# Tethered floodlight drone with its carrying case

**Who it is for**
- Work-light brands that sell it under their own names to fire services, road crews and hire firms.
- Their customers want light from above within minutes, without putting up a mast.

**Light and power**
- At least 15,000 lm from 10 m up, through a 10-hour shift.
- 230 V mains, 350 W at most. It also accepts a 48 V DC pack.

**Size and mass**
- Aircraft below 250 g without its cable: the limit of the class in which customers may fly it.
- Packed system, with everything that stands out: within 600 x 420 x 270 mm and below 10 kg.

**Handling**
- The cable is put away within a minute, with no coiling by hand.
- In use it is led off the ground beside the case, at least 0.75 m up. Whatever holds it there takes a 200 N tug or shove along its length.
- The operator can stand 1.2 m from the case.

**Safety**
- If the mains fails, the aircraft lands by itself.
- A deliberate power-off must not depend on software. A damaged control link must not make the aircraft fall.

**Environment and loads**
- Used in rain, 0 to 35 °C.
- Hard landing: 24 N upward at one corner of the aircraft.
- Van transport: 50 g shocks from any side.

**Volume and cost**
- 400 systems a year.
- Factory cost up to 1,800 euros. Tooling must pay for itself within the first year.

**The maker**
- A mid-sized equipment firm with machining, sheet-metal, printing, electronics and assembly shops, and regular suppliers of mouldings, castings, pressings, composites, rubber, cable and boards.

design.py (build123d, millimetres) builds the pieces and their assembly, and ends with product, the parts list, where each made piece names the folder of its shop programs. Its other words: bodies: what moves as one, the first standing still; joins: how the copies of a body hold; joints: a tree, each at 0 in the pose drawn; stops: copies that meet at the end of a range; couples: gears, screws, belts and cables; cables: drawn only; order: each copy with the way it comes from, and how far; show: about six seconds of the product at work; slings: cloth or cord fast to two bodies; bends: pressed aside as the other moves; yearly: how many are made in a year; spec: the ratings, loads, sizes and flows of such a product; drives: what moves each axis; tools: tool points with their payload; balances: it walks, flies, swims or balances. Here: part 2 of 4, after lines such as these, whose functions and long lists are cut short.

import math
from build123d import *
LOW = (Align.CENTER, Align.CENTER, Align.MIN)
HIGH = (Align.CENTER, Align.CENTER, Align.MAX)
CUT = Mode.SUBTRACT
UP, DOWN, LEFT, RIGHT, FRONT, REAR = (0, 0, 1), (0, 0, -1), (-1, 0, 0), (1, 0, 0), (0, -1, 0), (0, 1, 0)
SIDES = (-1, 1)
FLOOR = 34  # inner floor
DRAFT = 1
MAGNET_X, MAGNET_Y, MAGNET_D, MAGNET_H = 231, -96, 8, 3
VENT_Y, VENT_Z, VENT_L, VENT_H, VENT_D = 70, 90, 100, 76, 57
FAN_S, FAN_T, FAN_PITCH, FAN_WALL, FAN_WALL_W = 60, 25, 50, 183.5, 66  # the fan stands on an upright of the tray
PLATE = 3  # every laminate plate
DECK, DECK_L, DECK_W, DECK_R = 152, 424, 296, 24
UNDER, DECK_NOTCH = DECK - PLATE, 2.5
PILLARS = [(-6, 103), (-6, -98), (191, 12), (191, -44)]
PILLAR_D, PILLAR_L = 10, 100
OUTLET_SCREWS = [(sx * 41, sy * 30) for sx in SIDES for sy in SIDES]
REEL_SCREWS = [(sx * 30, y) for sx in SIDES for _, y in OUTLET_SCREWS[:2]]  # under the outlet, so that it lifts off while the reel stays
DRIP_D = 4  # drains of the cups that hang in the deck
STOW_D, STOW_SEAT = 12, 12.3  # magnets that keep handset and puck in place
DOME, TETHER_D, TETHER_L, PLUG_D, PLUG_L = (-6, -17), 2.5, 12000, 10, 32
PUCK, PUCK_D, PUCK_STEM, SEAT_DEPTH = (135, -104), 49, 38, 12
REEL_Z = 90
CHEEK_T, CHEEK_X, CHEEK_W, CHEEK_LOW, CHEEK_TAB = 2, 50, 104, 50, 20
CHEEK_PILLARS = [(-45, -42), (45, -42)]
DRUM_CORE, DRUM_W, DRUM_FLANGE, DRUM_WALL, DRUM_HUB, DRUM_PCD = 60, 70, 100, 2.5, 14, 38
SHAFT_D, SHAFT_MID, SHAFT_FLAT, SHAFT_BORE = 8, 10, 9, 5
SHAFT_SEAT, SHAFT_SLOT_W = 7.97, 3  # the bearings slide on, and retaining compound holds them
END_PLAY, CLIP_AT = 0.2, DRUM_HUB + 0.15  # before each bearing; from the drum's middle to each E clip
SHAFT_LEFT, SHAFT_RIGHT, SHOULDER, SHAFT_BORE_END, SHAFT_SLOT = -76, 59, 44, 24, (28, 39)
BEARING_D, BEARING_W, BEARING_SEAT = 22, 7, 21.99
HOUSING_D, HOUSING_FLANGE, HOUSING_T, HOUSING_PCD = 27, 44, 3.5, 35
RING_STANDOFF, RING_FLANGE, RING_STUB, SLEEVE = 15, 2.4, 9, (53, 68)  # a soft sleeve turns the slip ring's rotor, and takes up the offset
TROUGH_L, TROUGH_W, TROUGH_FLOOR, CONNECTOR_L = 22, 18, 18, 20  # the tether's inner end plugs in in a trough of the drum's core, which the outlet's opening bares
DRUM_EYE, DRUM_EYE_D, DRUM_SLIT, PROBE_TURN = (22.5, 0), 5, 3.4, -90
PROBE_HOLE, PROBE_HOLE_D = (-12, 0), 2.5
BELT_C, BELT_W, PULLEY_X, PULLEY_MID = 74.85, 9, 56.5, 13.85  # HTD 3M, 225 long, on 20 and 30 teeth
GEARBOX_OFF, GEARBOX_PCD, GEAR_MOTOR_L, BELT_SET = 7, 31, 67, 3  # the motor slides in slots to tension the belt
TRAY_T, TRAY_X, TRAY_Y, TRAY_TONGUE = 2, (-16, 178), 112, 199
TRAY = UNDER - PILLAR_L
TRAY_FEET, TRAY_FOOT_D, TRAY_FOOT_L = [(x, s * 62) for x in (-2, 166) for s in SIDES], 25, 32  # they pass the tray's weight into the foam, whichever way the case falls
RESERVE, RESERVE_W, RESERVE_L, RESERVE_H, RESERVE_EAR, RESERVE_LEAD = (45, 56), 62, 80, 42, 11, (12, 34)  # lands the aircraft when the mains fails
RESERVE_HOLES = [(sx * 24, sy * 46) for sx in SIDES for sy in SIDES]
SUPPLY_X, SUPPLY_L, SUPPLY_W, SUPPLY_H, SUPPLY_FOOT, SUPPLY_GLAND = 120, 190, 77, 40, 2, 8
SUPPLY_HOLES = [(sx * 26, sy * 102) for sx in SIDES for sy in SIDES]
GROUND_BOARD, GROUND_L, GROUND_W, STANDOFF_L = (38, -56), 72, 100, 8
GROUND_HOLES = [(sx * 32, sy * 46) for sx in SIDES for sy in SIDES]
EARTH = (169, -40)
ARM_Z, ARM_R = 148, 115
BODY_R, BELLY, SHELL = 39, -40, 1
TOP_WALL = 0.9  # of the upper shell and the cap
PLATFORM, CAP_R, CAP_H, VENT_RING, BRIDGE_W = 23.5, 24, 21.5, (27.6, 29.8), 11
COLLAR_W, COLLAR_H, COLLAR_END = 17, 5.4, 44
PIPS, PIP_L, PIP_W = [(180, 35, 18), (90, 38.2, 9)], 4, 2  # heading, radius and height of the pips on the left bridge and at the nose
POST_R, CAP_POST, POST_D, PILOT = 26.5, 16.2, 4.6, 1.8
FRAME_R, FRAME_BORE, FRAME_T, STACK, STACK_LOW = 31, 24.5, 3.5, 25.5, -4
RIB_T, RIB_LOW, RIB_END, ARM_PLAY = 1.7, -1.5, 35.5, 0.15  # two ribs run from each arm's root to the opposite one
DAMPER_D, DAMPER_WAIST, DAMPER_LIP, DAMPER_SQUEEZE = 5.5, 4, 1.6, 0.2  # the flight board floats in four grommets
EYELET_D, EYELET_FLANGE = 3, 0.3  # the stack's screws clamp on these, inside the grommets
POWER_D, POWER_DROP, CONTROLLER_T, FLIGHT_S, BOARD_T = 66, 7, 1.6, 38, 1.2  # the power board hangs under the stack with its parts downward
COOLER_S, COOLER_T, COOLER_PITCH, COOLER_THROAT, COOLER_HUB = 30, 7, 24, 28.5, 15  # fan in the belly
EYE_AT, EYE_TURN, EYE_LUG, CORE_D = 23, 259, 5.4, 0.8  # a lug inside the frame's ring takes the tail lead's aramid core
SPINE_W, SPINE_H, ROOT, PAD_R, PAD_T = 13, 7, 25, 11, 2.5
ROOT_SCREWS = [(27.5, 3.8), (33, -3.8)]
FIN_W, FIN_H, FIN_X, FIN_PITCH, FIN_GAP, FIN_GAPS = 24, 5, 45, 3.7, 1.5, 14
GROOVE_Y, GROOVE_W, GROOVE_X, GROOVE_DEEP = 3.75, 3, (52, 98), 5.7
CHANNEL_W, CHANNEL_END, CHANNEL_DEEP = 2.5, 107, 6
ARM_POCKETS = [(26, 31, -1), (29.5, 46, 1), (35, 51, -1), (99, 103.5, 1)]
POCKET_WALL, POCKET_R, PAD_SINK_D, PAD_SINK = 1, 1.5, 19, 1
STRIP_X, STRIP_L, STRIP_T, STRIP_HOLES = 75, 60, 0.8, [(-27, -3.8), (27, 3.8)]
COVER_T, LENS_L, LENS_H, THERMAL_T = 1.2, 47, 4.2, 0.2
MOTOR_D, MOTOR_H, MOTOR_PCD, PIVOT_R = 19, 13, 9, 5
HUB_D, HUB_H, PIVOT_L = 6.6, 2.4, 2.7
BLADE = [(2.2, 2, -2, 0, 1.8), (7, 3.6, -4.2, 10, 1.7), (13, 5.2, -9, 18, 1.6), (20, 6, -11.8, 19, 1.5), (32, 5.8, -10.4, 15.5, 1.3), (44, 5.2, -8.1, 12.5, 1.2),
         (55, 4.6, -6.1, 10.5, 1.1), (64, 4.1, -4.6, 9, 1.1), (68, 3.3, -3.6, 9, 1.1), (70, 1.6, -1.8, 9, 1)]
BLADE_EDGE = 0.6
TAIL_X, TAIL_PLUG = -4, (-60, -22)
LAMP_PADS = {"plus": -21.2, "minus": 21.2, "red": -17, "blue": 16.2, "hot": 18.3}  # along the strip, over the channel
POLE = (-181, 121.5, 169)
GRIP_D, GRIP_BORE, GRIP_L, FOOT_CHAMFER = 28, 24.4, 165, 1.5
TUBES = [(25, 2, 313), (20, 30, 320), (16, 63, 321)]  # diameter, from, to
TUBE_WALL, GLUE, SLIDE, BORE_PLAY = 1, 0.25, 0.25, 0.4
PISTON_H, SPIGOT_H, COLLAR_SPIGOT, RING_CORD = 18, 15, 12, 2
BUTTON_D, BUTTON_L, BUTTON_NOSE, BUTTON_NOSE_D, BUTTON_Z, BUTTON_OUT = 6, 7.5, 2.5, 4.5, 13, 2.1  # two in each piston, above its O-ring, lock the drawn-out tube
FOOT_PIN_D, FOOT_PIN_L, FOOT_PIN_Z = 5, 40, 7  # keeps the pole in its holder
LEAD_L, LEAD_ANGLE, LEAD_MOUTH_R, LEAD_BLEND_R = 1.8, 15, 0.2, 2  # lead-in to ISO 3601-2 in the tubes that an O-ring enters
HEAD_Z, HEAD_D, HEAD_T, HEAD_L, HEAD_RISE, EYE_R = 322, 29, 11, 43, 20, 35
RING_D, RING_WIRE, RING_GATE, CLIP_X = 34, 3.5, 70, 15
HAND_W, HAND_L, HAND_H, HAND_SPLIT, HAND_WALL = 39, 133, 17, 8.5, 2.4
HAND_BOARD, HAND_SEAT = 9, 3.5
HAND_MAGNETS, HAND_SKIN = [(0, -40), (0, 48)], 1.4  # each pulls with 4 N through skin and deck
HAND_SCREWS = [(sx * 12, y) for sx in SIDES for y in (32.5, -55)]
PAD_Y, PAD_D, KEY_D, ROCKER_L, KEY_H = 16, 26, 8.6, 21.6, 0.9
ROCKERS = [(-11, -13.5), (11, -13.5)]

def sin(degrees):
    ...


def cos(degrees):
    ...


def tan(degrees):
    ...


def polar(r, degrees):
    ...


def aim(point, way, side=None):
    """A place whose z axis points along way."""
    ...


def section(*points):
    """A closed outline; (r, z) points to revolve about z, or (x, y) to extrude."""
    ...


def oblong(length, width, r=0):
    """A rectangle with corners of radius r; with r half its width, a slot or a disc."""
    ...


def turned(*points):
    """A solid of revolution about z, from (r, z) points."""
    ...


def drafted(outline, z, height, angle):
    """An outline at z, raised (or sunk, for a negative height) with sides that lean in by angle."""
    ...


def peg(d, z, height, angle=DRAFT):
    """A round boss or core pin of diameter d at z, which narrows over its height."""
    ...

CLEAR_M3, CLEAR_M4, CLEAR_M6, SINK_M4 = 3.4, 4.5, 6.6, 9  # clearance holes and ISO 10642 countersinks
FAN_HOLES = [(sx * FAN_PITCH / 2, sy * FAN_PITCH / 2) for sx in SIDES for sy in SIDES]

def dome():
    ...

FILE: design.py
def make_dome_clip():
    with BuildPart() as clip:
        add(dome())
        with Locations((0, 0, 5)):
            Cylinder(2.2, 30, rotation=(90, 0, 0), mode=CUT)
            Box(0.6, 30, 8, align=LOW, mode=CUT)
        for s in SIDES:  # the slit opens toward both ends
            extrude(Pos(0, 0, 4) * section((0, s * 2), (4.5, s * 14), (-4.5, s * 14)), 8, UP, mode=CUT)
    return clip.part


SERVICE_CAP = (8, 3)


def make_service_socket():
    with BuildPart() as socket:
        add(dome())
        with Locations((-4, 3, 4)):
            Cylinder(5, 8, align=LOW, mode=CUT)
        with Locations((*SERVICE_CAP, 0)):
            Box(16, 23, 12, align=LOW)
        Cylinder(8, 16, align=HIGH)
    return socket.part


def make_service_cap():
    with BuildPart() as cap:
        with BuildSketch(Plane.XY.offset(10.6)):
            with Locations(SERVICE_CAP):
                RectangleRounded(20, 27, 3.5)
        extrude(amount=5.4)
        with Locations((*SERVICE_CAP, 0)):
            Box(16, 23, 12, align=LOW, mode=CUT)
        with BuildSketch(Plane.XY.offset(16)):
            with Locations(SERVICE_CAP):
                RectangleRounded(14, 20, 2)
                with Locations((0, -3)):
                    RectangleRounded(9.5, 16, 4, mode=CUT)
        extrude(amount=-1.8, mode=CUT)
        with BuildSketch(Plane.XZ.offset(1)):  # its strap
            with BuildLine():
                ThreePointArc((-13.6, 2.5), (-9, 15.5), (8, 17.4))
                Line((8, 17.4), (8, 15.6))
                ThreePointArc((8, 15.6), (-7.9, 14.2), (-12.6, 3.6))
                Line((-12.6, 3.6), (-13.6, 2.5))
            make_face()
        extrude(amount=4)
    return cap.part


def make_grommet(hole, mouth, bore, flange):
    r, m, b, f = hole / 2 + 0.45, mouth / 2, bore / 2, flange / 2
    return turned((b, -1.5), (m, 0), (m, 1), (m + 0.8, 2), (f - 0.8, 2), (f, 1), (f, 0), (r, 0), (r, -PLATE), (r + 0.8, -PLATE), (r, -PLATE - 1.5), (b, -PLATE - 1.5))


def make_tether_plug():
    """z runs from the cable to the contacts."""
    r = PLUG_D / 2
    with BuildPart() as plug:
        add(turned((0, -9), (1.6, -9), (2.2, 0), (r - 0.6, 0), (r - 0.6, 6), (r - 1.2, 6.2), (r - 1.2, 7), (r, 7.4), (r, 21), (r - 0.8, 21.4), (r - 0.8, 23), (r, 23.4), (r, 25), (3.5, 25.5), (3.5, PLUG_L), (2.8, PLUG_L), (2.8, 26), (0, 26)))
        with PolarLocations(r + 0.8, 6):  # flats of the collet nut
            Box(3.6, r, 5.5, align=LOW, mode=CUT)
        for z in range(11, 20, 2):  # grip rings
            add(make_sleeve(PLUG_D, PLUG_D - 0.7, z, z + 0.7), mode=CUT)
        with Locations((0, 0, 26)), PolarLocations(1.6, 4):
            Cylinder(0.45, 5, align=LOW)
    return plug.part


COIL_STEPS = 8  # to a turn


def coil_spots(points, outer, wire, pitch):
    """The middle of a cord that is coiled round a line through the points; its turns open where the line bends."""
    line, r = Edge.make_spline([Vector(p) for p in points]), (outer - wire) / 2
    length, along, spots = line.length, 0, []
    side = line.tangent_at(0).cross(Vector(0.1, 1, 0.3))
    while along < length:
        here, ahead = line.tangent_at(along / length), line.tangent_at(min(along + 2, length) / length)
        side, turn = (side - here * side.dot(here)).normalized(), 360 * len(spots) / COIL_STEPS
        spots.append(line.position_at(along / length) + (side * cos(turn) + here.cross(side) * sin(turn)) * r)
        along += pitch / COIL_STEPS / max(1 - r * (ahead - here).length / 2, 0.5)
    return spots[:(len(spots) - 3) // COIL_STEPS * COIL_STEPS + 3]


def make_coiled_cord(spots, wire):
    rings = []
    for before, spot, after in zip(spots, spots[1:], spots[2:]):
        way, inward = (after - before).normalized(), before + after - spot * 2
        rings.append(Wire.make_circle(wire / 2, Plane(origin=spot, x_dir=inward - way * inward.dot(way), z_dir=way)))
    turns = [Solid.make_loft(rings[k:k + COIL_STEPS + 1]) for k in range(0, len(rings) - 1, COIL_STEPS)]
    skin = [max(turn.faces(), key=lambda f: f.area) for turn in turns]
    return Solid(Shell([*skin, Face(rings[0]), Face(rings[-1])])).fix()


def make_puck_seat():
    r = PUCK_STEM / 2 + 0.4
    with BuildPart() as seat:
        add(turned((0, -SEAT_DEPTH), (r, -SEAT_DEPTH), (r, 0.4), (r + 0.6, 1), (r + 2.8, 1), (r + 2.8, 0), (r + 1.6, 0), (r + 1.6, -SEAT_DEPTH - 1.6), (0, -SEAT_DEPTH - 1.6)))
        add(make_sleeve(STOW_SEAT + 3, STOW_SEAT, -SEAT_DEPTH - 1.6 - MAGNET_H, -SEAT_DEPTH - 1.6))
        with PolarLocations(r - DRIP_D, 3):
            Hole(DRIP_D / 2)
    return seat.part


PUCK_SPLIT, PUCK_H, PUCK_WINDOW = 34, 43, 30


def make_puck_body():
    r, head = PUCK_STEM / 2, PUCK_D / 2
    with BuildPart() as body:
        add(turned((0, 0), (r - 0.8, 0), (r, 0.8), (r, 25), (head, 30), (head, PUCK_SPLIT), (head - 1.6, PUCK_SPLIT), (head - 1.6, 30.6), (r - 1.6, 25.6), (r - 1.6, 1.6), (0, 1.6)))
        add(make_sleeve(STOW_SEAT + 3, STOW_SEAT, 1, 28))  # holds the magnet and carries the receiver
        with Locations(aim((r - 3, 0, SEAT_DEPTH + 4), RIGHT)):
            Cylinder(1.7, 5, align=LOW, mode=CUT)
    return body.part


def make_puck_cap():
    head, top, window = PUCK_D / 2, PUCK_H - PUCK_SPLIT, PUCK_WINDOW / 2
    with BuildPart() as cap:
        add(turned((head - 1.9, 0), (head, 0), (head, 2), (head - 1.5, 3.5), (20, 4.5), (19.3, top - 1), (18.3, top), (window + 0.7, top), (window + 0.3, top - 0.8), (window + 0.3, top - 2.5),
                   (window - 2, top - 2.5), (window - 2, top - 4), (18.2, top - 4), (18.6, 3), (head - 3.2, 2), (head - 3.2, -2), (head - 1.9, -2)))
    return cap.part


def make_puck_window():
    with BuildPart() as window:
        Cylinder(PUCK_WINDOW / 2, 1.5, align=LOW)
    return window.part


def make_satellite_module():
    with BuildPart() as module:
        Box(22, 22, 3, align=LOW)
        with BuildSketch(Plane.XY.offset(3)):
            RectangleRounded(18, 18, 2)  # ceramic patch
        extrude(amount=4)
    return module.part


# ======================================================================== Reel and tray
CHEEK_TOP = UNDER - REEL_Z
MOTOR_HOLES = [(BELT_C + GEARBOX_OFF + x, y) for x, y in (polar(GEARBOX_PCD / 2, a) for a in (60, 120, 240, 300))]
HOUSING_TURNS = (90, 210, 330)
HOUSING_HOLES = [polar(HOUSING_PCD / 2, a) for a in HOUSING_TURNS]
CLINCH_HOLE, BEND_R = 5.4, 2


def cheek_web(driven, top):
    """The upright face of a reel cheek, about the reel's axis, with two tabs that end at top."""
    reach = BELT_C + GEARBOX_OFF + 23 if driven else CHEEK_W / 2
    shoulder = CHEEK_TOP - 12
    with BuildSketch() as web:
        if driven:
            Polygon((-CHEEK_W / 2, -CHEEK_LOW), (CHEEK_W / 2, -CHEEK_LOW), (reach, -20), (reach, 20), (CHEEK_W / 2, shoulder), (-CHEEK_W / 2, shoulder), align=None)
        else:
            Polygon((-reach, -CHEEK_LOW), (reach, -CHEEK_LOW), (reach, shoulder), (-reach, shoulder), align=None)
        fillet(web.vertices(), 6)
        with Locations(*[(y, shoulder) for _, y in OUTLET_SCREWS[:2]]):
            Rectangle(CHEEK_TAB, top - shoulder, align=(Align.CENTER, Align.MIN))
        Circle(HOUSING_D / 2 + 0.15, mode=CUT)
        with Locations(*HOUSING_HOLES):
            Circle(CLEAR_M3 / 2, mode=CUT)
        with Locations(*CHEEK_PILLARS):
            Circle(CLEAR_M4 / 2, mode=CUT)
        if driven:
            with Locations((BELT_C, 0)):
                SlotCenterToCenter(BELT_SET, 12.5, mode=CUT)
            with Locations(*MOTOR_HOLES):
                SlotCenterToCenter(BELT_SET, CLEAR_M3, mode=CUT)
    return web.sketch


TAB_REACH, TAB_HOLES = 27, [CHEEK_X + CHEEK_T - screws[-1][0] for screws in (OUTLET_SCREWS, REEL_SCREWS)]


def cheek(driven):
    """The web's outer face lies on z = 0, and the tabs reach toward +z."""
    outer = BEND_R + CHEEK_T
    with BuildPart() as plate:
        extrude(cheek_web(driven, CHEEK_TOP - outer), CHEEK_T)
        for _, y in OUTLET_SCREWS[:2]:
            with BuildSketch(Plane.YZ.offset(y)):
                with Locations((CHEEK_TOP - outer, outer)):
                    Circle(outer)
                    Circle(BEND_R, mode=CUT)
                    Rectangle(outer, outer, align=(Align.MIN, Align.MAX), mode=Mode.INTERSECT)
                with Locations((CHEEK_TOP, outer)):
                    Rectangle(CHEEK_T, TAB_REACH + CHEEK_T - outer, align=(Align.MAX, Align.MIN))
            extrude(amount=CHEEK_TAB / 2, both=True)
            with Locations(*[aim((y, CHEEK_TOP, z), REAR) for z in TAB_HOLES]):
                Cylinder(CLINCH_HOLE / 2, CHEEK_T, align=HIGH, mode=CUT)
    return plate.part


def make_drive_cheek():
    return cheek(True)


def make_ring_cheek():
    return cheek(False)


HOUSING_IN = SHOULDER + END_PLAY - CHEEK_X - CHEEK_T
HOUSING_BORE = 18


def make_bearing_housing():
    seat, r, flange = BEARING_SEAT / 2, HOUSING_D / 2, HOUSING_FLANGE / 2
    with BuildPart() as housing:
        add(turned((seat + 0.3, HOUSING_IN), (r - 0.5, HOUSING_IN), (r, HOUSING_IN + 0.5), (r, 0), (flange, 0), (flange, HOUSING_T), (HOUSING_BORE / 2, HOUSING_T),
                   (HOUSING_BORE / 2, HOUSING_IN + BEARING_W), (seat, HOUSING_IN + BEARING_W), (seat, HOUSING_IN + 0.3)))
        with Locations(*HOUSING_HOLES):
            Hole(CLEAR_M3 / 2)
    return housing.part


CLIP_GROOVE, CLIP_W, PULLEY_FLAT = (8, 1.05), 1, (-64, -56)


def make_reel_shaft():
    r, mid, seat = SHAFT_D / 2, SHAFT_MID / 2, SHAFT_SEAT / 2
    with BuildPart() as shaft:
        add(turned((0, SHAFT_LEFT), (seat - 0.5, SHAFT_LEFT), (seat, SHAFT_LEFT + 0.5), (seat, -SHOULDER), (mid, -SHOULDER),
                   (mid, SHOULDER), (seat, SHOULDER), (seat, SHAFT_RIGHT - 0.5), (seat - 0.5, SHAFT_RIGHT),
                   (SHAFT_BORE / 2, SHAFT_RIGHT), (SHAFT_BORE / 2, SHAFT_BORE_END), (0, SHAFT_BORE_END - SHAFT_BORE / 2 * tan(20))))
        for s in SIDES:  # DIN 6799, 8
            add(turned((CLIP_GROOVE[0] / 2, s * CLIP_AT), (mid, s * CLIP_AT), (mid, s * (CLIP_AT + CLIP_GROOVE[1])), (CLIP_GROOVE[0] / 2, s * (CLIP_AT + CLIP_GROOVE[1]))), mode=CUT)
        with Locations((SHAFT_FLAT - mid, 0, 0)):  # drives the drum
            Box(2, SHAFT_MID, 2 * SHOULDER, align=(Align.MIN, Align.CENTER, Align.CENTER), mode=CUT)
        with Locations((r - 0.5, 0, PULLEY_FLAT[0])):  # under the pulley's set screw
            Box(2, SHAFT_MID, PULLEY_FLAT[1] - PULLEY_FLAT[0], align=(Align.MIN, Align.CENTER, Align.MIN), mode=CUT)
        with BuildSketch(Plane.YZ):  # the tether leaves the bore here
            with Locations((0, sum(SHAFT_SLOT) / 2)):
                SlotCenterToCenter(SHAFT_SLOT[1] - SHAFT_SLOT[0], SHAFT_SLOT_W, rotation=90)
        extrude(amount=mid, mode=CUT)
    return shaft.part


DRUM_HOLES = [polar(DRUM_PCD / 2, a) for a in (60, 180, 300)]
DRUM_DRAFT, DRUM_SEAT = 1, 3


def drum_core(inset):
    r = DRUM_CORE / 2 - inset
    return turned((0, inset), (r - (DRUM_W / 2 - inset) * tan(DRUM_DRAFT), inset), (r + DRUM_WALL * tan(DRUM_DRAFT), DRUM_W / 2 + DRUM_WALL), (0, DRUM_W / 2 + DRUM_WALL))


def drum_trough(grow=0):
    """One half of the trough, grown by a wall."""
    outline = Pos(TROUGH_FLOOR + DRUM_CORE / 4, 0) * oblong(DRUM_CORE / 2 + 2 * grow, TROUGH_W + 2 * grow, 1 + grow)
    return drafted(outline, 0, TROUGH_L + grow, DRUM_DRAFT)


def drum_eye():
    """The eye in the trough's end wall, and the slit from it to the core's face beside the flange."""
    with BuildPart() as eye:
        with Locations(DRUM_EYE):
            add(peg(DRUM_EYE_D + 0.1, TROUGH_L, DRUM_WALL))
            add(drafted(Pos(DRUM_EYE_D, 0) * oblong(2 * DRUM_EYE_D, DRUM_SLIT), TROUGH_L, DRUM_W / 2 - TROUGH_L, DRUM_DRAFT))
    return eye.part


def make_drum_half():
    with BuildPart() as half:
        add(drum_core(0))
        with Locations((0, 0, DRUM_W / 2)):
            Cylinder(DRUM_FLANGE / 2, DRUM_WALL, align=LOW)
        add(drum_core(DRUM_WALL), mode=CUT)
        add(peg(SHAFT_MID + 2 * DRUM_WALL + 0.5, 0, DRUM_HUB, 0.6))
        with PolarLocations(17.5, 3):
            add(drafted(oblong(22, 1.8), 1, DRUM_HUB - 4, 0.8))
        add(drum_trough(DRUM_WALL) & drum_core(0))
        add(drum_trough(), mode=CUT)
        add(drum_eye(), mode=CUT)
        with BuildSketch() as bore:
            Circle(SHAFT_MID / 2 + 0.1)
            with Locations((SHAFT_FLAT - SHAFT_MID / 2 + 0.1, 0)):
                Rectangle(2, SHAFT_MID, align=(Align.MIN, Align.CENTER), mode=CUT)
        extrude(amount=DRUM_SEAT, mode=CUT)
        add(drafted(bore.sketch, DRUM_SEAT, DRUM_HUB, -0.6), mode=CUT)
        with Locations(*DRUM_HOLES):
            Hole(CLEAR_M3 / 2)
        with Locations(PROBE_HOLE):
            Hole(PROBE_HOLE_D / 2)
    return half.part


def make_cable_stop(cable_d, wall):
    """Crimped on a cable behind a 5 mm hole, it keeps a pull off the contacts."""
    return turned((cable_d / 2, 0), (2.4, 0), (2.4, wall), (4, wall), (4, wall + 3), (cable_d / 2, wall + 3))


def make_reel_connector():
    with BuildPart() as connector:
        Box(12, CONNECTOR_L, 7, align=LOW)
        with Locations((0, 0, 7)):
            Box(12, 0.4, 0.6, align=HIGH, mode=CUT)  # where its halves part
            Box(4, 10, 1.2, align=LOW)  # latch
    return connector.part


def make_drum_thermistor():
    """Stuck inside the drum's core, under the first turns."""
    ends = [(DRUM_CORE / 2 - DRUM_WALL + (z - DRUM_W / 2) * tan(DRUM_DRAFT), z) for z in (18, 32)]
    with BuildPart() as probe:
        with BuildSketch(Plane.XZ.rotated((0, 0, -8))):
            Polygon(*ends, *[(r - 2, z) for r, z in ends[::-1]], align=None)
        revolve(axis=Axis.Z, revolution_arc=16)
    return probe.part


def make_tether_coil():
    """12 m of 2.5 mm cable, as wound."""
    r = DRUM_CORE / 2
    wound = math.sqrt(r * r + TETHER_L * TETHER_D ** 2 / math.pi / DRUM_W)
    return turned((r, -DRUM_W / 2), (wound, -DRUM_W / 2), (wound, DRUM_W / 2), (r, DRUM_W / 2))


PILLAR_CHAMFER, PILLAR_THREAD, PILLAR_DRILL = 0.5, 12, 15


def make_pillar():
    r = PILLAR_D / 2  # M4 in both ends
    with BuildPart() as pillar:
        Cylinder(r, PILLAR_L, align=LOW)
        chamfer(pillar.edges().filter_by(GeomType.CIRCLE), PILLAR_CHAMFER)
        with Locations(aim((0, 0, 0), UP), aim((0, 0, PILLAR_L), DOWN)):
            add(turned((0, 0), (2, 0), (2, PILLAR_THREAD), (1.65, PILLAR_THREAD), (1.65, PILLAR_DRILL), (0, PILLAR_DRILL + 1.65 * tan(20))), mode=CUT)
    return pillar.part


TRAY_FOOT_CHAMFER, TRAY_FOOT_THREAD = 1, 13


def make_tray_foot():
    with BuildPart() as foot:
        Cylinder(TRAY_FOOT_D / 2, TRAY_FOOT_L, align=LOW)
        chamfer(foot.edges().filter_by(GeomType.CIRCLE), TRAY_FOOT_CHAMFER)
        Cylinder(2.5, TRAY_FOOT_L, align=LOW, mode=CUT)
        with Locations(aim((0, 0, 0), UP), aim((0, 0, TRAY_FOOT_L), DOWN)):
            Cylinder(3, TRAY_FOOT_THREAD, align=LOW, mode=CUT)  # M6
    return foot.part


def make_bearing_ring(outer):
    a, b = (6.3, BEARING_D / 2) if outer else (SHAFT_D / 2, 6.25)
    return turned((a, 0), (b, 0), (b, BEARING_W), (a, BEARING_W))


def make_e_clip():
    with BuildPart() as clip:
        with BuildSketch():
            Circle(8)
            Circle(CLIP_GROOVE[0] / 2, mode=CUT)
            with Locations((6, 0)):
                Rectangle(12, 7, mode=CUT)
        extrude(amount=CLIP_W)
    return clip.part


def pulley_r(teeth):
    return teeth * 3 / (2 * math.pi) - 0.38


def make_pulley(teeth, bore, hub, flange, screw):
    with BuildPart() as pulley:
        add(turned((bore / 2, 0), (hub / 2, 0), (hub / 2, 7.5), (flange / 2, 7.5), (flange / 2, 8.7), (pulley_r(teeth), 8.7), (pulley_r(teeth), 19), (flange / 2, 19), (flange / 2, 20.2), (bore / 2, 20.2)))
        with BuildSketch(Plane.XY.offset(8.7)):
            with PolarLocations(pulley_r(teeth), teeth):
                SlotOverall(2.56, 1.9)
        extrude(amount=10.3, mode=CUT)
        with Locations(aim((0, 0, 3.75), RIGHT)):
            Cylinder(screw / 2, hub, align=LOW, mode=CUT)
    return pulley.part


def make_belt():
    big, small = pulley_r(30), pulley_r(20)
    lean = math.degrees(math.acos((big - small) / BELT_C))
    with BuildPart() as belt:  # its teeth lie in the pulleys' grooves
        for grow, mode in ((1.2, Mode.ADD), (0, CUT)):
            with BuildSketch():
                with BuildLine():
                    CenterArc((0, 0), big + grow, lean, 360 - 2 * lean)
                    CenterArc((BELT_C, 0), small + grow, -lean, 2 * lean)
                    for s in SIDES:
                        Line(polar(big + grow, s * lean), Vector(BELT_C, 0) + Vector(polar(small + grow, s * lean)))
                make_face()
            extrude(amount=BELT_W / 2, both=True, mode=mode)
    return belt.part


GEARBOX_HOLES = [(GEARBOX_OFF + x, y) for x, y in (polar(GEARBOX_PCD / 2, a) for a in range(0, 360, 60))]


def make_gear_motor():
    with BuildPart() as motor:
        with Locations((GEARBOX_OFF, 0, 0)):
            add(turned((0, 0), (18.5, 0), (18.5, -22), (17.25, -22), (17.25, -52), (18, -52), (18, 2 - GEAR_MOTOR_L), (16, -GEAR_MOTOR_L), (0, -GEAR_MOTOR_L)))  # gearbox, motor, encoder's cap
        with Locations(*GEARBOX_HOLES):
            Cylinder(1.5, 3.5, align=HIGH, mode=CUT)
        Cylinder(6, 6, align=LOW)
        Cylinder(3.03, 12, mode=CUT)
    return motor.part


def make_gear_motor_shaft():
    with BuildPart() as shaft:
        add(turned((0, -5.9), (3, -5.9), (3, 20.5), (2.5, 21), (0, 21)))
        with Locations((3.5, 0, 8.5)):
            Box(2, 6, 13, align=LOW, mode=CUT)
    return shaft.part


def make_slip_ring():
    with BuildPart() as stator:
        add(turned((4, 0), (HOUSING_FLANGE / 2, 0), (HOUSING_FLANGE / 2, RING_FLANGE), (11, RING_FLANGE), (11, 28), (0, 28), (0, 20.1), (4, 20.1)))
        with Locations(*HOUSING_HOLES):
            Hole(CLEAR_M3 / 2)
    return stator.part


def make_slip_ring_rotor():
    return turned((SHAFT_BORE / 2, -RING_STUB), (3.95, -RING_STUB), (3.95, 20), (0, 20), (0, 0), (SHAFT_BORE / 2, 0))


TRAY_LEG, TRAY_BEND = TRAY - FLOOR, 2
STANDOFF_D = 4.2
SUPPLY_NUTS, RESERVE_NUTS = [(SUPPLY_X + x, y) for x, y in SUPPLY_HOLES], [(RESERVE[0] + x, RESERVE[1] + y) for x, y in RESERVE_HOLES]
TRAY_NUTS = SUPPLY_NUTS + RESERVE_NUTS
FAN_BEND = FAN_WALL - TRAY_T - TRAY_BEND  # where the upright starts to rise
TRAY_STANDOFFS = [(GROUND_BOARD[0] + x, GROUND_BOARD[1] + y) for x, y in GROUND_HOLES]


def tray_plan(half):
    """The tray from above, half wide to each side."""
    with BuildSketch() as plan:
        with Locations((sum(TRAY_X) / 2, 0)):
            Rectangle(TRAY_X[1] - TRAY_X[0], 2 * half)
        with Locations((TRAY_TONGUE - 20, (PILLARS[2][1] + PILLARS[3][1]) / 2)):
            RectangleRounded(40, 76, 6)
        with Locations((FAN_BEND, VENT_Y)):
            Rectangle(20, FAN_WALL_W, align=(Align.MAX, Align.CENTER))
        with Locations(*PILLARS):
            Circle(CLEAR_M4 / 2, mode=CUT)
        with Locations(*TRAY_FEET):
            Circle(CLEAR_M6 / 2, mode=CUT)
        with Locations(*TRAY_NUTS):
            Circle(CLINCH_HOLE / 2, mode=CUT)
        with Locations(*TRAY_STANDOFFS):
            Circle(STANDOFF_D / 2, mode=CUT)
        with Locations(EARTH):
            Circle(2, mode=CUT)
    return plan.sketch


def fan_wall(start):
    """The tray's upright, from the height start; x runs upward from the tray's top."""
    with BuildSketch() as wall:
        with Locations((start, VENT_Y)):
            Rectangle(VENT_Z - TRAY + FAN_WALL_W / 2 - start, FAN_WALL_W, align=(Align.MIN, Align.CENTER))
        fillet(wall.vertices().group_by(Axis.X)[-1], 5)
        with Locations((VENT_Z - TRAY, VENT_Y)):
            Circle(VENT_D / 2, mode=CUT)
            with Locations(*FAN_HOLES):
                Circle(2.65, mode=CUT)
    return wall.sketch


def make_tray():
    """Its top lies on z = 0; two legs stand on the tub's floor."""
    outer = TRAY_BEND + TRAY_T
    with BuildPart() as tray:
        extrude(tray_plan(TRAY_Y), -TRAY_T)
        with BuildSketch(Plane.YZ.offset(TRAY_X[0])):
            with Locations((TRAY_Y, -outer)):
                Circle(outer)
                Circle(TRAY_BEND, mode=CUT)
                Rectangle(outer, outer, align=(Align.MIN, Align.MIN), mode=Mode.INTERSECT)
            with Locations((TRAY_Y + outer, -outer)):
                Rectangle(TRAY_T, TRAY_LEG - outer, align=(Align.MAX, Align.MAX))
            mirror(about=Plane.YZ)
        extrude(amount=TRAY_X[1] - TRAY_X[0])
        with BuildSketch(Plane.XZ.offset(-VENT_Y)):
            with Locations((FAN_BEND, TRAY_BEND)):
                Circle(outer)
                Circle(TRAY_BEND, mode=CUT)
                Rectangle(outer, outer, align=(Align.MIN, Align.MAX), mode=Mode.INTERSECT)
        extrude(amount=FAN_WALL_W / 2, both=True)
        with BuildSketch(Plane((FAN_WALL, 0, 0), UP, LEFT)):
            add(fan_wall(TRAY_BEND))
        extrude(amount=TRAY_T)
    return tray.part

def make_power_supply():
    """Potted in a ribbed case; the mains lead leaves at the rear, the 48 V lead in front."""
    with BuildPart() as supply:
        with BuildSketch():
            RectangleRounded(SUPPLY_W, SUPPLY_L + 26, 4)
            with Locations(*SUPPLY_HOLES):
                Circle(CLEAR_M4 / 2, mode=CUT)
        extrude(amount=SUPPLY_FOOT)
        Box(SUPPLY_W, SUPPLY_L, SUPPLY_H, align=LOW)
        with Locations((0, 0, SUPPLY_H)), GridLocations(8, 0, 9, 1):
            Box(4, SUPPLY_L, 2, align=HIGH, mode=CUT)
        with Locations((0, 0, SUPPLY_H / 2)):
            Cylinder(6, SUPPLY_L + 2 * SUPPLY_GLAND, rotation=(90, 0, 0))
    return supply.part


def make_reserve_pack():
    """Sealed in a flanged case; its lead leaves in front."""
    with BuildPart() as pack:
        with BuildSketch():
            RectangleRounded(RESERVE_W, RESERVE_L + 2 * RESERVE_EAR, 4)
            with Locations(*RESERVE_HOLES):
                Circle(CLEAR_M4 / 2, mode=CUT)
        extrude(amount=SUPPLY_FOOT)
        extrude(oblong(RESERVE_W, RESERVE_L, 4), RESERVE_H)
        with Locations(aim((RESERVE_LEAD[0], -RESERVE_L / 2, RESERVE_LEAD[1]), FRONT)):
            Cylinder(5, SUPPLY_GLAND, align=LOW)
    return pack.part


def board(outline, holes, d, thickness):
    with BuildPart() as bare:
        with BuildSketch():
            add(outline)
            with Locations(*holes):
                Circle(d / 2, mode=CUT)
        extrude(amount=thickness)
    return bare.part


def make_ground_board():
    return board(oblong(GROUND_L, GROUND_W, 2), GROUND_HOLES, 3.2, 1.6)


def make_ring_terminal():
    with BuildPart() as terminal:
        with BuildSketch():
            Circle(4)
            with Locations((0, -6)):
                Rectangle(4, 8)
            Circle(2.15, mode=CUT)
        extrude(amount=0.8)
        with Locations(aim((0, -8, 2), FRONT)):
            Cylinder(2, 7, align=LOW)
    return terminal.part


# ======================================================================== Aircraft
ARM_TOP, PAD_TOP = SPINE_H / 2, PAD_T - SPINE_H / 2
FIN_END = FIN_X + FIN_GAPS * FIN_PITCH + FIN_PITCH - FIN_GAP / cos(45)
GAP_ROOTS = [(FIN_X + FIN_PITCH * (k + 1) - FIN_GAP / 2 / cos(45) + FIN_GAP / 2, SPINE_W / 2 + FIN_GAP / 2) for k in range(FIN_GAPS)]
LAMP_SCREWS = [(STRIP_X + x, -y) for x, y in STRIP_HOLES]
MOTOR_SCREWS = [polar(MOTOR_PCD / 2, a) for a in (45, 135, 225, 315)]
MOTOR_ROOM, PAD_START, SHAFT_HOLE = MOTOR_D / 2 + 0.8, 106.2, 4


def arm_field():
    """The spine and its field of swept fins, from above."""
    sweep = (FIN_W - SPINE_W) / 2
    with BuildSketch() as field:
        Polygon((ROOT, 0), (ARM_R, 0), (ARM_R, SPINE_W / 2), (FIN_END, SPINE_W / 2), (FIN_END + sweep, FIN_W / 2), (FIN_X + sweep, FIN_W / 2), (FIN_X, SPINE_W / 2), (ROOT, SPINE_W / 2), align=None)
        mirror(about=Plane.XZ)
    return field.sketch


def arm_pocket(start, end, side):
    """From the wire channel's far side out to the spine's wall."""
    width = (SPINE_W + CHANNEL_W) / 2 - POCKET_WALL
    return Pos((start + end) / 2, side * (width - CHANNEL_W) / 2) * oblong(end - start, width, POCKET_R)


def make_arm():
    with BuildPart() as arm:
        with BuildSketch() as outline:
            add(arm_field())
            with Locations((ARM_R, 0)):
                Circle(PAD_R)
            fillet(outline.vertices().filter_by(lambda v: abs(abs(v.Y) - SPINE_W / 2) < 0.01 and v.X > ROOT + 1), GROOVE_W / 2)
        extrude(amount=ARM_TOP, both=True)
        with Locations(*[(ARM_R / 2, s * (SPINE_W / 2 + 5), FIN_H - ARM_TOP) for s in SIDES]):
            Box(2 * ARM_R, 10, SPINE_H, align=LOW, mode=CUT)  # the fins are lower than the spine
        with BuildSketch(Plane.XY.offset(PAD_TOP)):  # room for the motor
            with Locations((ARM_R, 0)):
                Circle(MOTOR_ROOM)
            with Locations((PAD_START, 0)):
                Rectangle(3 * PAD_R, 3 * PAD_R, align=(Align.MIN, Align.CENTER))
        extrude(amount=SPINE_H, mode=CUT)
        with BuildSketch():
            for x, y in GAP_ROOTS:
                for s in SIDES:
                    SlotCenterPoint((x + 3, s * (y + 3)), (x, s * y), FIN_GAP)
        extrude(amount=SPINE_H, both=True, mode=CUT)
        with BuildSketch(Plane.XY.offset(ARM_TOP)):  # cooling grooves
            with Locations(*[(sum(GROOVE_X) / 2, s * GROOVE_Y) for s in SIDES]):
                SlotOverall(GROOVE_X[1] - GROOVE_X[0], GROOVE_W)
        extrude(amount=-GROOVE_DEEP, mode=CUT)
        with BuildSketch(Plane.XY.offset(-ARM_TOP)):  # wire channel, shut by the lamp strip
            with Locations((CHANNEL_END / 2, 0)):
                SlotCenterToCenter(CHANNEL_END, CHANNEL_W)
            for pocket in ARM_POCKETS:
                add(arm_pocket(*pocket))
        extrude(amount=CHANNEL_DEEP, mode=CUT)
        with Locations((ARM_R, 0, -ARM_TOP)):
            Cylinder(PAD_SINK_D / 2, PAD_SINK, align=LOW, mode=CUT)
        with Locations(*ROOT_SCREWS, *LAMP_SCREWS):
            Hole(1)  # M2
        with Locations((ARM_R, 0)):
            Hole(SHAFT_HOLE / 2)
            with Locations(*MOTOR_SCREWS):
                Hole(1.1)
    return arm.part


def make_lamp_strip():
    return board(oblong(STRIP_L, SPINE_W, 1), STRIP_HOLES, 2.2, STRIP_T)


def make_thermal_pad():
    return board(oblong(STRIP_L, SPINE_W, 1), STRIP_HOLES + [(x, 0) for x in LAMP_PADS.values()], CHANNEL_W, THERMAL_T)


def lens_body(inset):
    return drafted(oblong(LENS_L - 2 * inset, SPINE_W - 2 * inset, 2.2 - inset), 0, LENS_H - inset, 3)


def make_lamp_cover():
    with BuildPart() as cover:
        with BuildSketch():
            RectangleRounded(STRIP_L, SPINE_W, 1)
            with Locations(*STRIP_HOLES):
                Circle(1.1, mode=CUT)
        extrude(amount=COVER_T)
        add(lens_body(0))
        add(lens_body(SHELL), mode=CUT)
    return cover.part


def make_motor_base():
    with BuildPart() as base:
        add(turned((1.5, 0), (8, 0), (8, 2.5), (2.8, 2.5), (2.8, 9), (1.5, 9)))
        with Locations(*MOTOR_SCREWS):
            Cylinder(1, 2.5, align=LOW, mode=CUT)
        with PolarLocations(8, 4):
            Hole(2.6)
    return base.part


def make_motor_windings():
    with BuildPart() as stator:
        add(turned((2.8, 3.2), (6.7, 3.2), (6.7, 4.3), (7.5, 4.3), (7.5, 8.3), (6.7, 8.3), (6.7, 9.6), (2.8, 9.6)))
        with Locations((0, 0, 6)), PolarLocations(6.3, 12):
            Box(4.5, 0.8, 10, mode=CUT)
    return stator.part


def make_motor_bell():
    r, top = MOTOR_D / 2, MOTOR_H - 1.6
    with BuildPart() as bell:
        add(turned((7.7, 3), (r, 3), (r, top - 0.5), (r - 0.5, top), (7.3, top), (7.3, top - 1.3), (7.7, top - 1.3)))
        with BuildSketch(Plane.XY.offset(top)):  # open top: a hub and the bar that carries the blades
            Circle(4)
            Rectangle(16, 5.5)
        extrude(amount=-1.4)
        with Locations((0, 0, 0.5)):
            Cylinder(1.45, top, align=LOW)
        with Locations(*[(s * PIVOT_R, 0, MOTOR_H) for s in SIDES]):
            Cylinder(2.6, 2, align=HIGH)
            Cylinder(1, 3, align=HIGH, mode=CUT)
    return bell.part


def blade_plane(station, pitch, hand):
    """Across the blade: x toward the leading edge, along the flat of the underside."""
    return Plane((station, 0, HUB_H / 2 - 0.6), (0, hand * cos(pitch), sin(pitch)), (hand, 0, 0))


def blade(hand):
    """It points along x; the pivot is z."""
    with BuildPart() as part:
        for station, lead, trail, pitch, thick in BLADE:
            with BuildSketch(blade_plane(station, pitch, hand)):
                with BuildLine():
                    Polyline((lead, BLADE_EDGE), (lead, 0), (trail, 0), (trail, BLADE_EDGE))
                    Bezier((trail, BLADE_EDGE), (lead + 0.3 * (trail - lead), 2 * thick - BLADE_EDGE), (lead, BLADE_EDGE))
                make_face()
        loft()
        Cylinder(HUB_D / 2, HUB_H, align=LOW)
        Hole(1.6)
    return part.part


def make_left_blade():
    return blade(1)


def make_right_blade():
    return blade(-1)


def make_blade_screw():
    with BuildPart() as screw:
        add(turned((0, -2.6), (1, -2.6), (1, 0), (1.5, 0), (1.5, PIVOT_L), (2.4, PIVOT_L), (2.4, PIVOT_L + 0.7), (2, PIVOT_L + 1), (0, PIVOT_L + 1)))
        with BuildSketch(Plane.XY.offset(PIVOT_L + 1)):
            RegularPolygon(0.75, 6, major_radius=False)
        extrude(amount=-1.2, mode=CUT)
    return screw.part


def collar(way, inset=0):
    """Half of an arm's socket in the shell, above (1) or below (-1) the split."""
    with BuildPart() as socket:
        with PolarLocations(COLLAR_END - 6, 4, 45):
            add(drafted(oblong(12 - 2 * inset, COLLAR_W - 2 * inset), 0, way * (COLLAR_H - inset), 3))
    return socket.part


def arm_passages(way):
    with BuildPart() as passages:
        with PolarLocations(COLLAR_END - 4, 4, 45):
            add(drafted(oblong(14, SPINE_W + 0.5), 0, way * (ARM_TOP + 0.1), 1))
        with Locations(aim((TAIL_X, -BODY_R, 0), FRONT)):
            Cylinder(2.5, 8)  # tail lead
    return passages.part


def lower_body(inset=0):
    with BuildPart() as body:
        with BuildSketch(Plane.XZ) as side:
            Polygon((0, 0), (0, BELLY + inset), (BODY_R - 2.4 - inset, BELLY + inset), (BODY_R - inset, 0), align=None)
            fillet(side.vertices().group_by(Axis.Y)[0].sort_by(Axis.X)[-1], 7 - inset)
        revolve(axis=Axis.Z)
    return body.part


def screw_well(inset=0):
    """A tube from the belly up to the frame."""
    start = BELLY if inset else BELLY + 0.6
    return peg(7.7 - 2 * inset, start, ARM_TOP - start - inset, 0.6)


POSTS = [polar(POST_R, a) for a in (0, 90, 180, 270)]
COOLER_HOLES = [(sx * COOLER_PITCH / 2, sy * COOLER_PITCH / 2) for sx in SIDES for sy in SIDES]
STACK_HOLES = [(sx * STACK / 2, sy * STACK / 2) for sx in SIDES for sy in SIDES]


def make_lower_shell():
    with BuildPart() as shell:
        add(lower_body())
        add(collar(-1))
        add(lower_body(SHELL), mode=CUT)
        add(arm_passages(-1), mode=CUT)
        with Locations(*POSTS):
            add(screw_well())
            add(screw_well(SHELL), mode=CUT)
            Cylinder(1.2, 2 * ARM_TOP, mode=CUT)
        with Locations(*COOLER_HOLES):  # pegs that locate the fan
            add(peg(2.3, BELLY + SHELL, 4))
        with BuildSketch(Plane.XY.offset(BELLY)):  # the fan's inlet
            Circle(COOLER_THROAT / 2)
            Circle(COOLER_HUB / 2, mode=CUT)
            with PolarLocations(0, 4, angular_range=180):
                Rectangle(COOLER_S, 1.4, mode=CUT)
        extrude(amount=SHELL, mode=CUT)
    return shell.part


def make_belly_fan_frame():
    with BuildPart() as frame:
        with BuildSketch():
            RectangleRounded(COOLER_S, COOLER_S, 3)
            Circle(COOLER_THROAT / 2, mode=CUT)
            with Locations(*COOLER_HOLES):
                Circle(1.25, mode=CUT)
        extrude(amount=COOLER_T)
        with Locations((0, 0, COOLER_T)):
            Cylinder(COOLER_HUB / 2, 1.2, align=HIGH)
            with PolarLocations(11, 3):
                Box(7.5, 1.6, 1.2, align=HIGH)
    return frame.part


def make_belly_fan_rotor():
    with BuildPart() as rotor:
        with Locations((0, 0, 0.6)):
            Cylinder(COOLER_HUB / 2, COOLER_T - 1.9, align=LOW)
        with Locations((0, 0, 3.1)), PolarLocations(10.2, 7):
            Box(6.6, 6, 0.5, rotation=(40, 0, 0))
    return rotor.part


def upper_body(inset=0):
    w = inset
    with BuildPart() as body:
        with BuildSketch(Plane.XZ):
            with BuildLine():
                Polyline((30.6 - 0.5 * w, 20.2 - 0.87 * w), (CAP_R + 1.5 - 0.3 * w, PLATFORM - w), (0, PLATFORM - w), (0, 0), (BODY_R - w, 0), (BODY_R - 0.3 - w, 7 - 0.5 * w), (37.4 - w, 8.3 - 0.5 * w), (37.1 - w, 11))
                RadiusArc((37.1 - w, 11), (30.6 - 0.5 * w, 20.2 - 0.87 * w), w - 12.5)
            make_face()
        revolve(axis=Axis.Z)
    return body.part


FRAME_TOP = ARM_TOP + FRAME_T
FLIGHT_Z = FRAME_TOP + EYELET_FLANGE + DAMPER_LIP - DAMPER_SQUEEZE
EYELET_L = EYELET_FLANGE + BOARD_T + 2 * (DAMPER_LIP - DAMPER_SQUEEZE)
CAP_HOLES = [(s * CAP_POST, 0) for s in SIDES]


def screw_posts(holes, z, roof):
    """Posts that hang from inside a shell's roof down to z."""
    with BuildPart() as posts:
        with Locations(*holes):
            add(peg(POST_D - 0.1, z, PLATFORM, -0.6))
        add(roof, mode=Mode.INTERSECT)
    return posts.part


def make_upper_shell():
    with BuildPart() as shell:
        add(upper_body())
        add(collar(1))
        with BuildPart(mode=Mode.ADD):  # four raised bridges over the vent ring
            add(upper_body(-0.4))
            with BuildSketch(Plane.XY.offset(6)):
                Rectangle(2 * BODY_R, BRIDGE_W)
                Rectangle(BRIDGE_W, 2 * BODY_R)
                Circle(VENT_RING[0] - 0.6, mode=CUT)
            extrude(amount=PLATFORM, mode=Mode.INTERSECT)
            add(peg(2 * BODY_R - 2.2, 6, PLATFORM), mode=Mode.INTERSECT)
        for heading, r, top in PIPS:
            with PolarLocations(r, 1, heading):
                add(drafted(oblong(PIP_W + 0.4, PIP_L + 0.4), 0, top, 0.6))
        add(upper_body(TOP_WALL), mode=CUT)
        add(arm_passages(1), mode=CUT)
        with BuildSketch(Plane.XY.offset(15)):
            Circle(VENT_RING[1])
            Circle(VENT_RING[0], mode=CUT)
            Rectangle(2 * BODY_R, BRIDGE_W + 1, mode=CUT)
            Rectangle(BRIDGE_W + 1, 2 * BODY_R, mode=CUT)
        extrude(amount=10, mode=CUT)
        lip = CAP_R - TOP_WALL
        add(turned((lip - 1.5, PLATFORM), (lip - 0.35, PLATFORM), (lip - 0.5, PLATFORM + 1.5), (lip - 1.5, PLATFORM + 1.5)))  # centres the cap
        add(screw_posts(POSTS, FRAME_TOP, upper_body(TOP_WALL / 2)))
        with Locations(*POSTS):
            add(peg(PILOT + 0.1, FRAME_TOP, 13, 0.5), mode=CUT)
        with Locations(*[(x, y, PLATFORM) for x, y in CAP_HOLES]):
            Cylinder(1.2, 3, mode=CUT)
        with Locations((0, 15, PLATFORM)):  # the receiver's lead
            Cylinder(2.5, 3, mode=CUT)
    return shell.part


def cap_body(inset=0):
    with BuildPart() as body:
        with BuildSketch(Plane.XZ) as side:
            with BuildLine():
                Polyline((11, CAP_H - 0.8 - inset), (0, CAP_H - 0.8 - inset), (0, 0), (CAP_R - inset, 0), (CAP_R - 2.6 - inset, CAP_H - 3.2 - inset))
                RadiusArc((CAP_R - 2.6 - inset, CAP_H - 3.2 - inset), (11, CAP_H - 0.8 - inset), inset - 60)
            make_face()
            fillet(side.vertices().sort_by(Axis.Y)[-3], 2.4 - inset)
        revolve(axis=Axis.Z)
    return body.part


def make_top_cap():
    with BuildPart() as cap:
        add(cap_body())
        add(turned((0, CAP_H - 2), (12.2, CAP_H - 2), (11.5, CAP_H - 0.3), (11, CAP_H), (0, CAP_H)))  # badge field
        add(cap_body(TOP_WALL), mode=CUT)
        add(screw_posts(CAP_HOLES, 0, cap_body(TOP_WALL / 2)))
        with Locations(*CAP_HOLES):
            add(peg(PILOT + 0.1, 0, 16.5, 0.5), mode=CUT)
    return cap.part


def make_centre_frame():
    rib_y = SPINE_W / 2 + ARM_PLAY + RIB_T / 2
    with BuildPart() as frame:
        with BuildSketch(Plane.XY.offset(ARM_TOP)):
            Circle(FRAME_R)
            Circle(FRAME_BORE, mode=CUT)
            with PolarLocations((FRAME_BORE - 1.5 + RIB_END) / 2, 4, 45):  # a pad over each arm
                Rectangle(RIB_END - FRAME_BORE + 1.5, 2 * rib_y)
            with PolarLocations(rib_y, 4, 45):
                Rectangle(RIB_T, 2 * RIB_END)
            with PolarLocations(21.5, 4, 45):  # a tongue to each boss of the stack
                Rectangle(7, 3)
            with Locations(*STACK_HOLES, *POSTS):
                Circle(DAMPER_D / 2 + 0.2)
            with PolarLocations(EYE_AT + 1.5, 1, EYE_TURN):
                SlotCenterToCenter(3, EYE_LUG)
            with PolarLocations(EYE_AT - 3, 1, EYE_TURN):  # open inward, away from the pull
                SlotCenterToCenter(6, CORE_D + 0.6, mode=CUT)
            with Locations(*POSTS):
                Circle(1.2, mode=CUT)
            with PolarLocations(0, 4, 45), Locations(*ROOT_SCREWS):
                Circle(1.1, mode=CUT)
        extrude(amount=FRAME_T)
        with PolarLocations(rib_y, 4, 45):  # the ribs' ends clock the arms
            add(drafted(oblong(RIB_T, 2 * RIB_END), ARM_TOP, RIB_LOW - ARM_TOP, 0.6))
        with Locations(*STACK_HOLES):
            add(peg(POST_D + 0.3, ARM_TOP, STACK_LOW - ARM_TOP))
            add(peg(2.45, STACK_LOW, FRAME_TOP - STACK_LOW, 0.6), mode=CUT)
    return frame.part


def power_outline():
    with BuildSketch() as outline:
        Circle(POWER_D / 2)
        with PolarLocations(POST_R + 5, 4):
            SlotCenterToCenter(10, 8.6, mode=CUT)
    return outline.sketch


def make_power_board():
    return board(power_outline(), STACK_HOLES, 2.2, BOARD_T)


def make_flight_board():
    return board(oblong(FLIGHT_S, FLIGHT_S, 4), STACK_HOLES, DAMPER_WAIST, BOARD_T)


def make_motor_controller():
    with BuildPart() as controller:
        Box(32, 32, CONTROLLER_T, align=LOW)
        fillet(controller.edges().filter_by(Axis.Z), 3)
        with Locations(*STACK_HOLES):
            Hole(1.1)
        with PolarLocations(11, 4), GridLocations(4, 4, 2, 3):
            Box(3.3, 3.3, 1, align=HIGH)  # six switches for each motor
        with Locations((0, 0, CONTROLLER_T)):
            Box(16, 16, 1.5, align=LOW)
    return controller.part


def make_damper():
    """At its free height."""
    r, waist, bore, top = DAMPER_D / 2, DAMPER_WAIST / 2, EYELET_D / 2, BOARD_T + DAMPER_LIP
    return turned((bore, -DAMPER_LIP), (r, -DAMPER_LIP), (r, 0), (waist, 0), (waist, BOARD_T), (r, BOARD_T), (r, top), (bore, top))


def make_damper_eyelet():
    r, flange = EYELET_D / 2, DAMPER_D / 2
    return turned((1.05, 0), (flange, 0), (flange, EYELET_FLANGE), (r, EYELET_FLANGE), (r, EYELET_L), (1.05, EYELET_L))


def make_stack_screw():
    with BuildPart() as screw:
        add(make_screw("pan", 2, 20))
        add(make_sleeve(DAMPER_D, 2, 0, 0.5))  # the head's collar
    return screw.part


def make_tail_grommet():
    bore = TETHER_D / 2
    return turned((bore, -3.5), (3.3, -3.5), (3.3, -1.8), (2.5, -1.8), (2.5, 0.1), (3.2, 0.1), (2.4, 1.5), (bore, 1.5))


def make_tail_plug():
    with BuildPart() as plug:
        add(turned((0, 0), (1.8, 0), (4.5, 9), (5.5, 9.5), (5.5, 30), (4.8, 30.5), (4.8, 34), (3.55, 34), (3.55, 27), (2.7, 27), (2.7, 32), (0, 32)))
        with Locations((0, 0, 32)), PolarLocations(1.6, 4):
            Cylinder(0.5, 5, align=HIGH, mode=CUT)
    return plug.part


# ======================================================================== Pole
def tube(k):
    d, start, end = TUBES[k]
    with BuildPart() as part:
        with BuildSketch(Plane.XY.offset(start)):
            Circle(d / 2)
            Circle(d / 2 - TUBE_WALL, mode=CUT)
        extrude(amount=end - start)
    return part.part


def lead_in(k):
    """Radii of tube k's bore, and of its mouth."""
    bore = TUBES[k][0] / 2 - TUBE_WALL
    return bore, bore + LEAD_L * tan(LEAD_ANGLE)


def sliding_tube(k):
    """A cone with rounded edges closes the next tube's O-ring as it goes in. Both ends have it, so either may be drilled for the lock buttons."""
    (d, start, end), (bore, mouth) = TUBES[k], lead_in(k)
    with BuildPart() as part:
        with BuildSketch(Plane.XZ) as wall:
            Polygon((bore, start + LEAD_L), (mouth, start), (d / 2, start), (d / 2, end), (mouth, end), (bore, end - LEAD_L), align=None)
            fillet(wall.vertices().group_by(Axis.X)[1], LEAD_MOUTH_R)
            fillet(wall.vertices().group_by(Axis.X)[0], LEAD_BLEND_R)
        revolve(axis=Axis.Z)
        with Locations(aim((0, 0, end - COLLAR_SPIGOT - PISTON_H + BUTTON_Z), REAR)):  # the next tube's buttons snap in here
            Cylinder(BUTTON_NOSE_D / 2 + 0.25, 2 * d, mode=CUT)
    return part.part


def pinned(piece):
    """The holder's pin passes through the pole's foot, tube and grip, which are drilled together once they are glued."""
    with BuildPart() as part:
        add(piece)
        with Locations(aim((0, 0, FOOT_PIN_Z), REAR)):
            Cylinder(FOOT_PIN_D / 2 + 0.2, 2 * GRIP_D, mode=CUT)
    return part.part


def make_outer_tube():
    return pinned(sliding_tube(0))


def make_middle_tube():
    return sliding_tube(1)


def make_inner_tube():
    return tube(2)


def make_grip():
    return pinned(make_sleeve(GRIP_D, GRIP_BORE, TUBES[0][1], GRIP_L))


def spigot_r(k):
    return TUBES[k][0] / 2 - TUBE_WALL - GLUE / 2


FOOT_TOP, FOOT_VENT, PISTON_VENT, PLUG_SPIGOT = TUBES[1][1] - PISTON_H, 8, 5, 14  # air passes the pin in the foot's vent


def make_pole_foot():
    r, vent = GRIP_D / 2, FOOT_VENT / 2
    return pinned(turned((vent, 0), (r - FOOT_CHAMFER, 0), (r, FOOT_CHAMFER), (r, TUBES[0][1]), (spigot_r(0), TUBES[0][1]), (spigot_r(0), FOOT_TOP - 0.5), (spigot_r(0) - 0.5, FOOT_TOP), (vent, FOOT_TOP)))


GROOVE_Z, RING_GROOVE = 5, 2.7


def ring_seat(k):
    """Diameter of the groove in piston k, which squeezes its O-ring by a sixth."""
    return TUBES[k - 1][0] - 2 * TUBE_WALL - 1.65 * RING_CORD


def piston_r(k):
    return TUBES[k - 1][0] / 2 - TUBE_WALL - BORE_PLAY / 2


def piston(k):
    """Glued into the foot of tube k, it slides in the tube outside. Each side has a pocket for a lock button."""
    r, top = piston_r(k), PISTON_H + SPIGOT_H
    vent = PISTON_VENT / 2 if k == 1 else 0  # no air has to pass the small one
    with BuildPart() as part:
        add(turned((vent, 0), (r - 0.5, 0), (r, 0.5), (r, PISTON_H), (spigot_r(k), PISTON_H), (spigot_r(k), top - 0.5), (spigot_r(k) - 0.5, top), (vent, top)))
        add(turned((ring_seat(k) / 2, GROOVE_Z), (r, GROOVE_Z), (r, GROOVE_Z + RING_GROOVE), (ring_seat(k) / 2, GROOVE_Z + RING_GROOVE)), mode=CUT)
        with Locations(*[aim((0, s * (r - BUTTON_L - 0.2), BUTTON_Z), (0, s, 0)) for s in SIDES]):
            Cylinder(BUTTON_D / 2 + 0.05, r, align=LOW, mode=CUT)
    return part.part


def make_lock_button():
    """Its spring is inside, and its shoulder stops at the bore of the tube outside."""
    r, nose, shoulder = BUTTON_D / 2, BUTTON_NOSE_D / 2, BUTTON_L - BUTTON_NOSE
    return turned((0, 0), (r, 0), (r, shoulder), (nose, shoulder), (nose, BUTTON_L - 0.7), (nose - 0.7, BUTTON_L), (0, BUTTON_L))


def make_large_piston():
    return piston(1)


def make_small_piston():
    return piston(2)


def guide_bush(k):
    """Glued into the top of tube k, it guides the next tube and stops its piston."""
    r, bore, flange = TUBES[k][0] / 2, TUBES[k + 1][0] / 2 + SLIDE / 2, TUBES[k + 1][2] - TUBES[k][2]
    return turned((bore, -COLLAR_SPIGOT), (spigot_r(k) - 0.3, -COLLAR_SPIGOT), (spigot_r(k), 0.3 - COLLAR_SPIGOT), (spigot_r(k), 0), (r, 0), (r, flange), (bore, flange))


def make_large_bush():
    return guide_bush(0)


def make_small_bush():
    return guide_bush(1)


def make_top_plug():
    top = HEAD_Z - TUBES[2][2]  # M6 through
    return turned((3, -PLUG_SPIGOT), (spigot_r(2) - 0.5, -PLUG_SPIGOT), (spigot_r(2), 0.5 - PLUG_SPIGOT), (spigot_r(2), 0), (TUBES[2][0] / 2, 0), (TUBES[2][0] / 2, top), (3, top))


NOSE_X, NOSE_W, NOSE_T, EYE_D, HEAD_HOLE = 17, 12, 15, 5.2, 6.6


def head_outline():
    r = HEAD_D / 2
    with BuildSketch() as outline:
        Circle(r)
        Polygon((0, -11), (NOSE_X + 4, -11), (HEAD_L - 11, -NOSE_W / 2), (HEAD_L, -NOSE_W / 2), (HEAD_L, NOSE_W / 2), (HEAD_L - 11, NOSE_W / 2), (NOSE_X + 4, 11), (0, 11), align=None)
        fillet(outline.vertices().filter_by(lambda v: 1 < v.X < HEAD_L - 1), 5)
    return outline.sketch


def make_pole_head():
    with BuildPart() as head:
        extrude(head_outline(), NOSE_T)
        with Locations((NOSE_X, 0, HEAD_T)):
            Box(2 * HEAD_D, 2 * HEAD_D, NOSE_T, align=(Align.MAX, Align.CENTER, Align.MIN), mode=CUT)
        Hole(HEAD_HOLE / 2)
        with Locations(aim((EYE_R, 0, NOSE_T / 2), REAR)):
            Hole(EYE_D / 2)
    return head.part


def make_ring_arc(start, sweep_angle):
    """The guide ring's body or its gate."""
    with BuildPart() as arc:
        with BuildSketch(Plane.XZ.rotated((0, 0, start))):
            with Locations(((RING_D - RING_WIRE) / 2, 0)):
                Circle(RING_WIRE / 2)
        revolve(axis=Axis.Z, revolution_arc=sweep_angle)
    return arc.part


def make_pole_knob():
    with BuildPart() as knob:
        add(turned((0, -20), (3, -20), (3, 0), (6, 0), (6, 2.5), (14, 3), (14.5, 4), (14.5, 7), (12, 9), (0, 10)))
        with PolarLocations(18, 5):
            Hole(5)
    return knob.part


CLIP_H, CLIP_WALL, CLIP_L, CLIP_WRAP = POLE[2] - DECK, 0.6, 13, 22


def make_pole_clip():
    """As the tube spreads it, 1.5 to each side."""
    r = TUBES[0][0] / 2 + CLIP_WALL

    def on_arc(degrees):
        return Vector(0, CLIP_H) + Vector(polar(r, degrees))

    with BuildPart() as clip:
        with BuildSketch(Plane.YZ):
            with BuildLine():
                Polyline((0, 0), (7, 0), on_arc(-50))
                RadiusArc(on_arc(-50), on_arc(CLIP_WRAP), -r)
                Line(on_arc(CLIP_WRAP), on_arc(CLIP_WRAP) + Vector(polar(3, 65)))  # lead-in
                offset(amount=CLIP_WALL, side=Side.LEFT, kind=Kind.ARC)
            make_face()
            mirror(about=Plane.YZ)
        extrude(amount=CLIP_L / 2, both=True)
        Cylinder(CLEAR_M3 / 2, 2 * CLIP_WALL, mode=CUT)
    return clip.part


# ======================================================================== Handset
def hand_body(way, inset=0):
    """The handset's half above (1) or below (-1) its split."""
    plan = oblong(HAND_W - 2 * inset, HAND_L - 2 * inset, 3 - inset)
    with BuildPart() as body:
        add(drafted(plan, HAND_SPLIT, way * (HAND_SPLIT - inset), 1.5))
        if not inset:
            chamfer(body.edges().group_by(Axis.Z)[-1 if way > 0 else 0], 0.7)
    return body.part


def hand_ring(outer, inner, height):
    with BuildPart() as ring:
        with BuildSketch(Plane.XY.offset(HAND_SPLIT)):
            RectangleRounded(HAND_W - 2 * outer, HAND_L - 2 * outer, 3 - outer)
            RectangleRounded(HAND_W - 2 * inner, HAND_L - 2 * inner, max(3 - inner, 0.5), mode=CUT)
        extrude(amount=height)
    return ring.part


BOOT = aim((0, -HAND_L / 2, HAND_SPLIT), FRONT)
HAND_CEILING = HAND_H - HAND_WALL


def hand_well(wall=0, floor=0):
    return peg(7.8 - 2 * wall, 0, HAND_BOARD - floor)


def make_handset_back():
    with BuildPart() as back:
        add(hand_body(-1))
        add(hand_body(-1, HAND_WALL), mode=CUT)
        add(hand_ring(1.35, HAND_WALL, 1.2))  # tongue
        with Locations(*HAND_SCREWS):
            add(hand_well())
            add(hand_well(1.5, HAND_SEAT), mode=CUT)
            Hole(1.2)
        with Locations((0, ROCKERS[0][1]), (0, PAD_Y)):  # posts under the keys
            add(peg(2.4, 1, HAND_BOARD - 1))
        with Locations(*HAND_MAGNETS):
            add(peg(STOW_SEAT + 3, HAND_WALL, 2))
            add(peg(STOW_SEAT, HAND_SKIN, MAGNET_H, -DRAFT), mode=CUT)
        with Locations(BOOT):
            Cylinder(3, 6, mode=CUT)
        with Locations((0, -HAND_L / 2, HAND_SPLIT)):
            Box(6, 6, 3, align=LOW, mode=CUT)
    return back.part
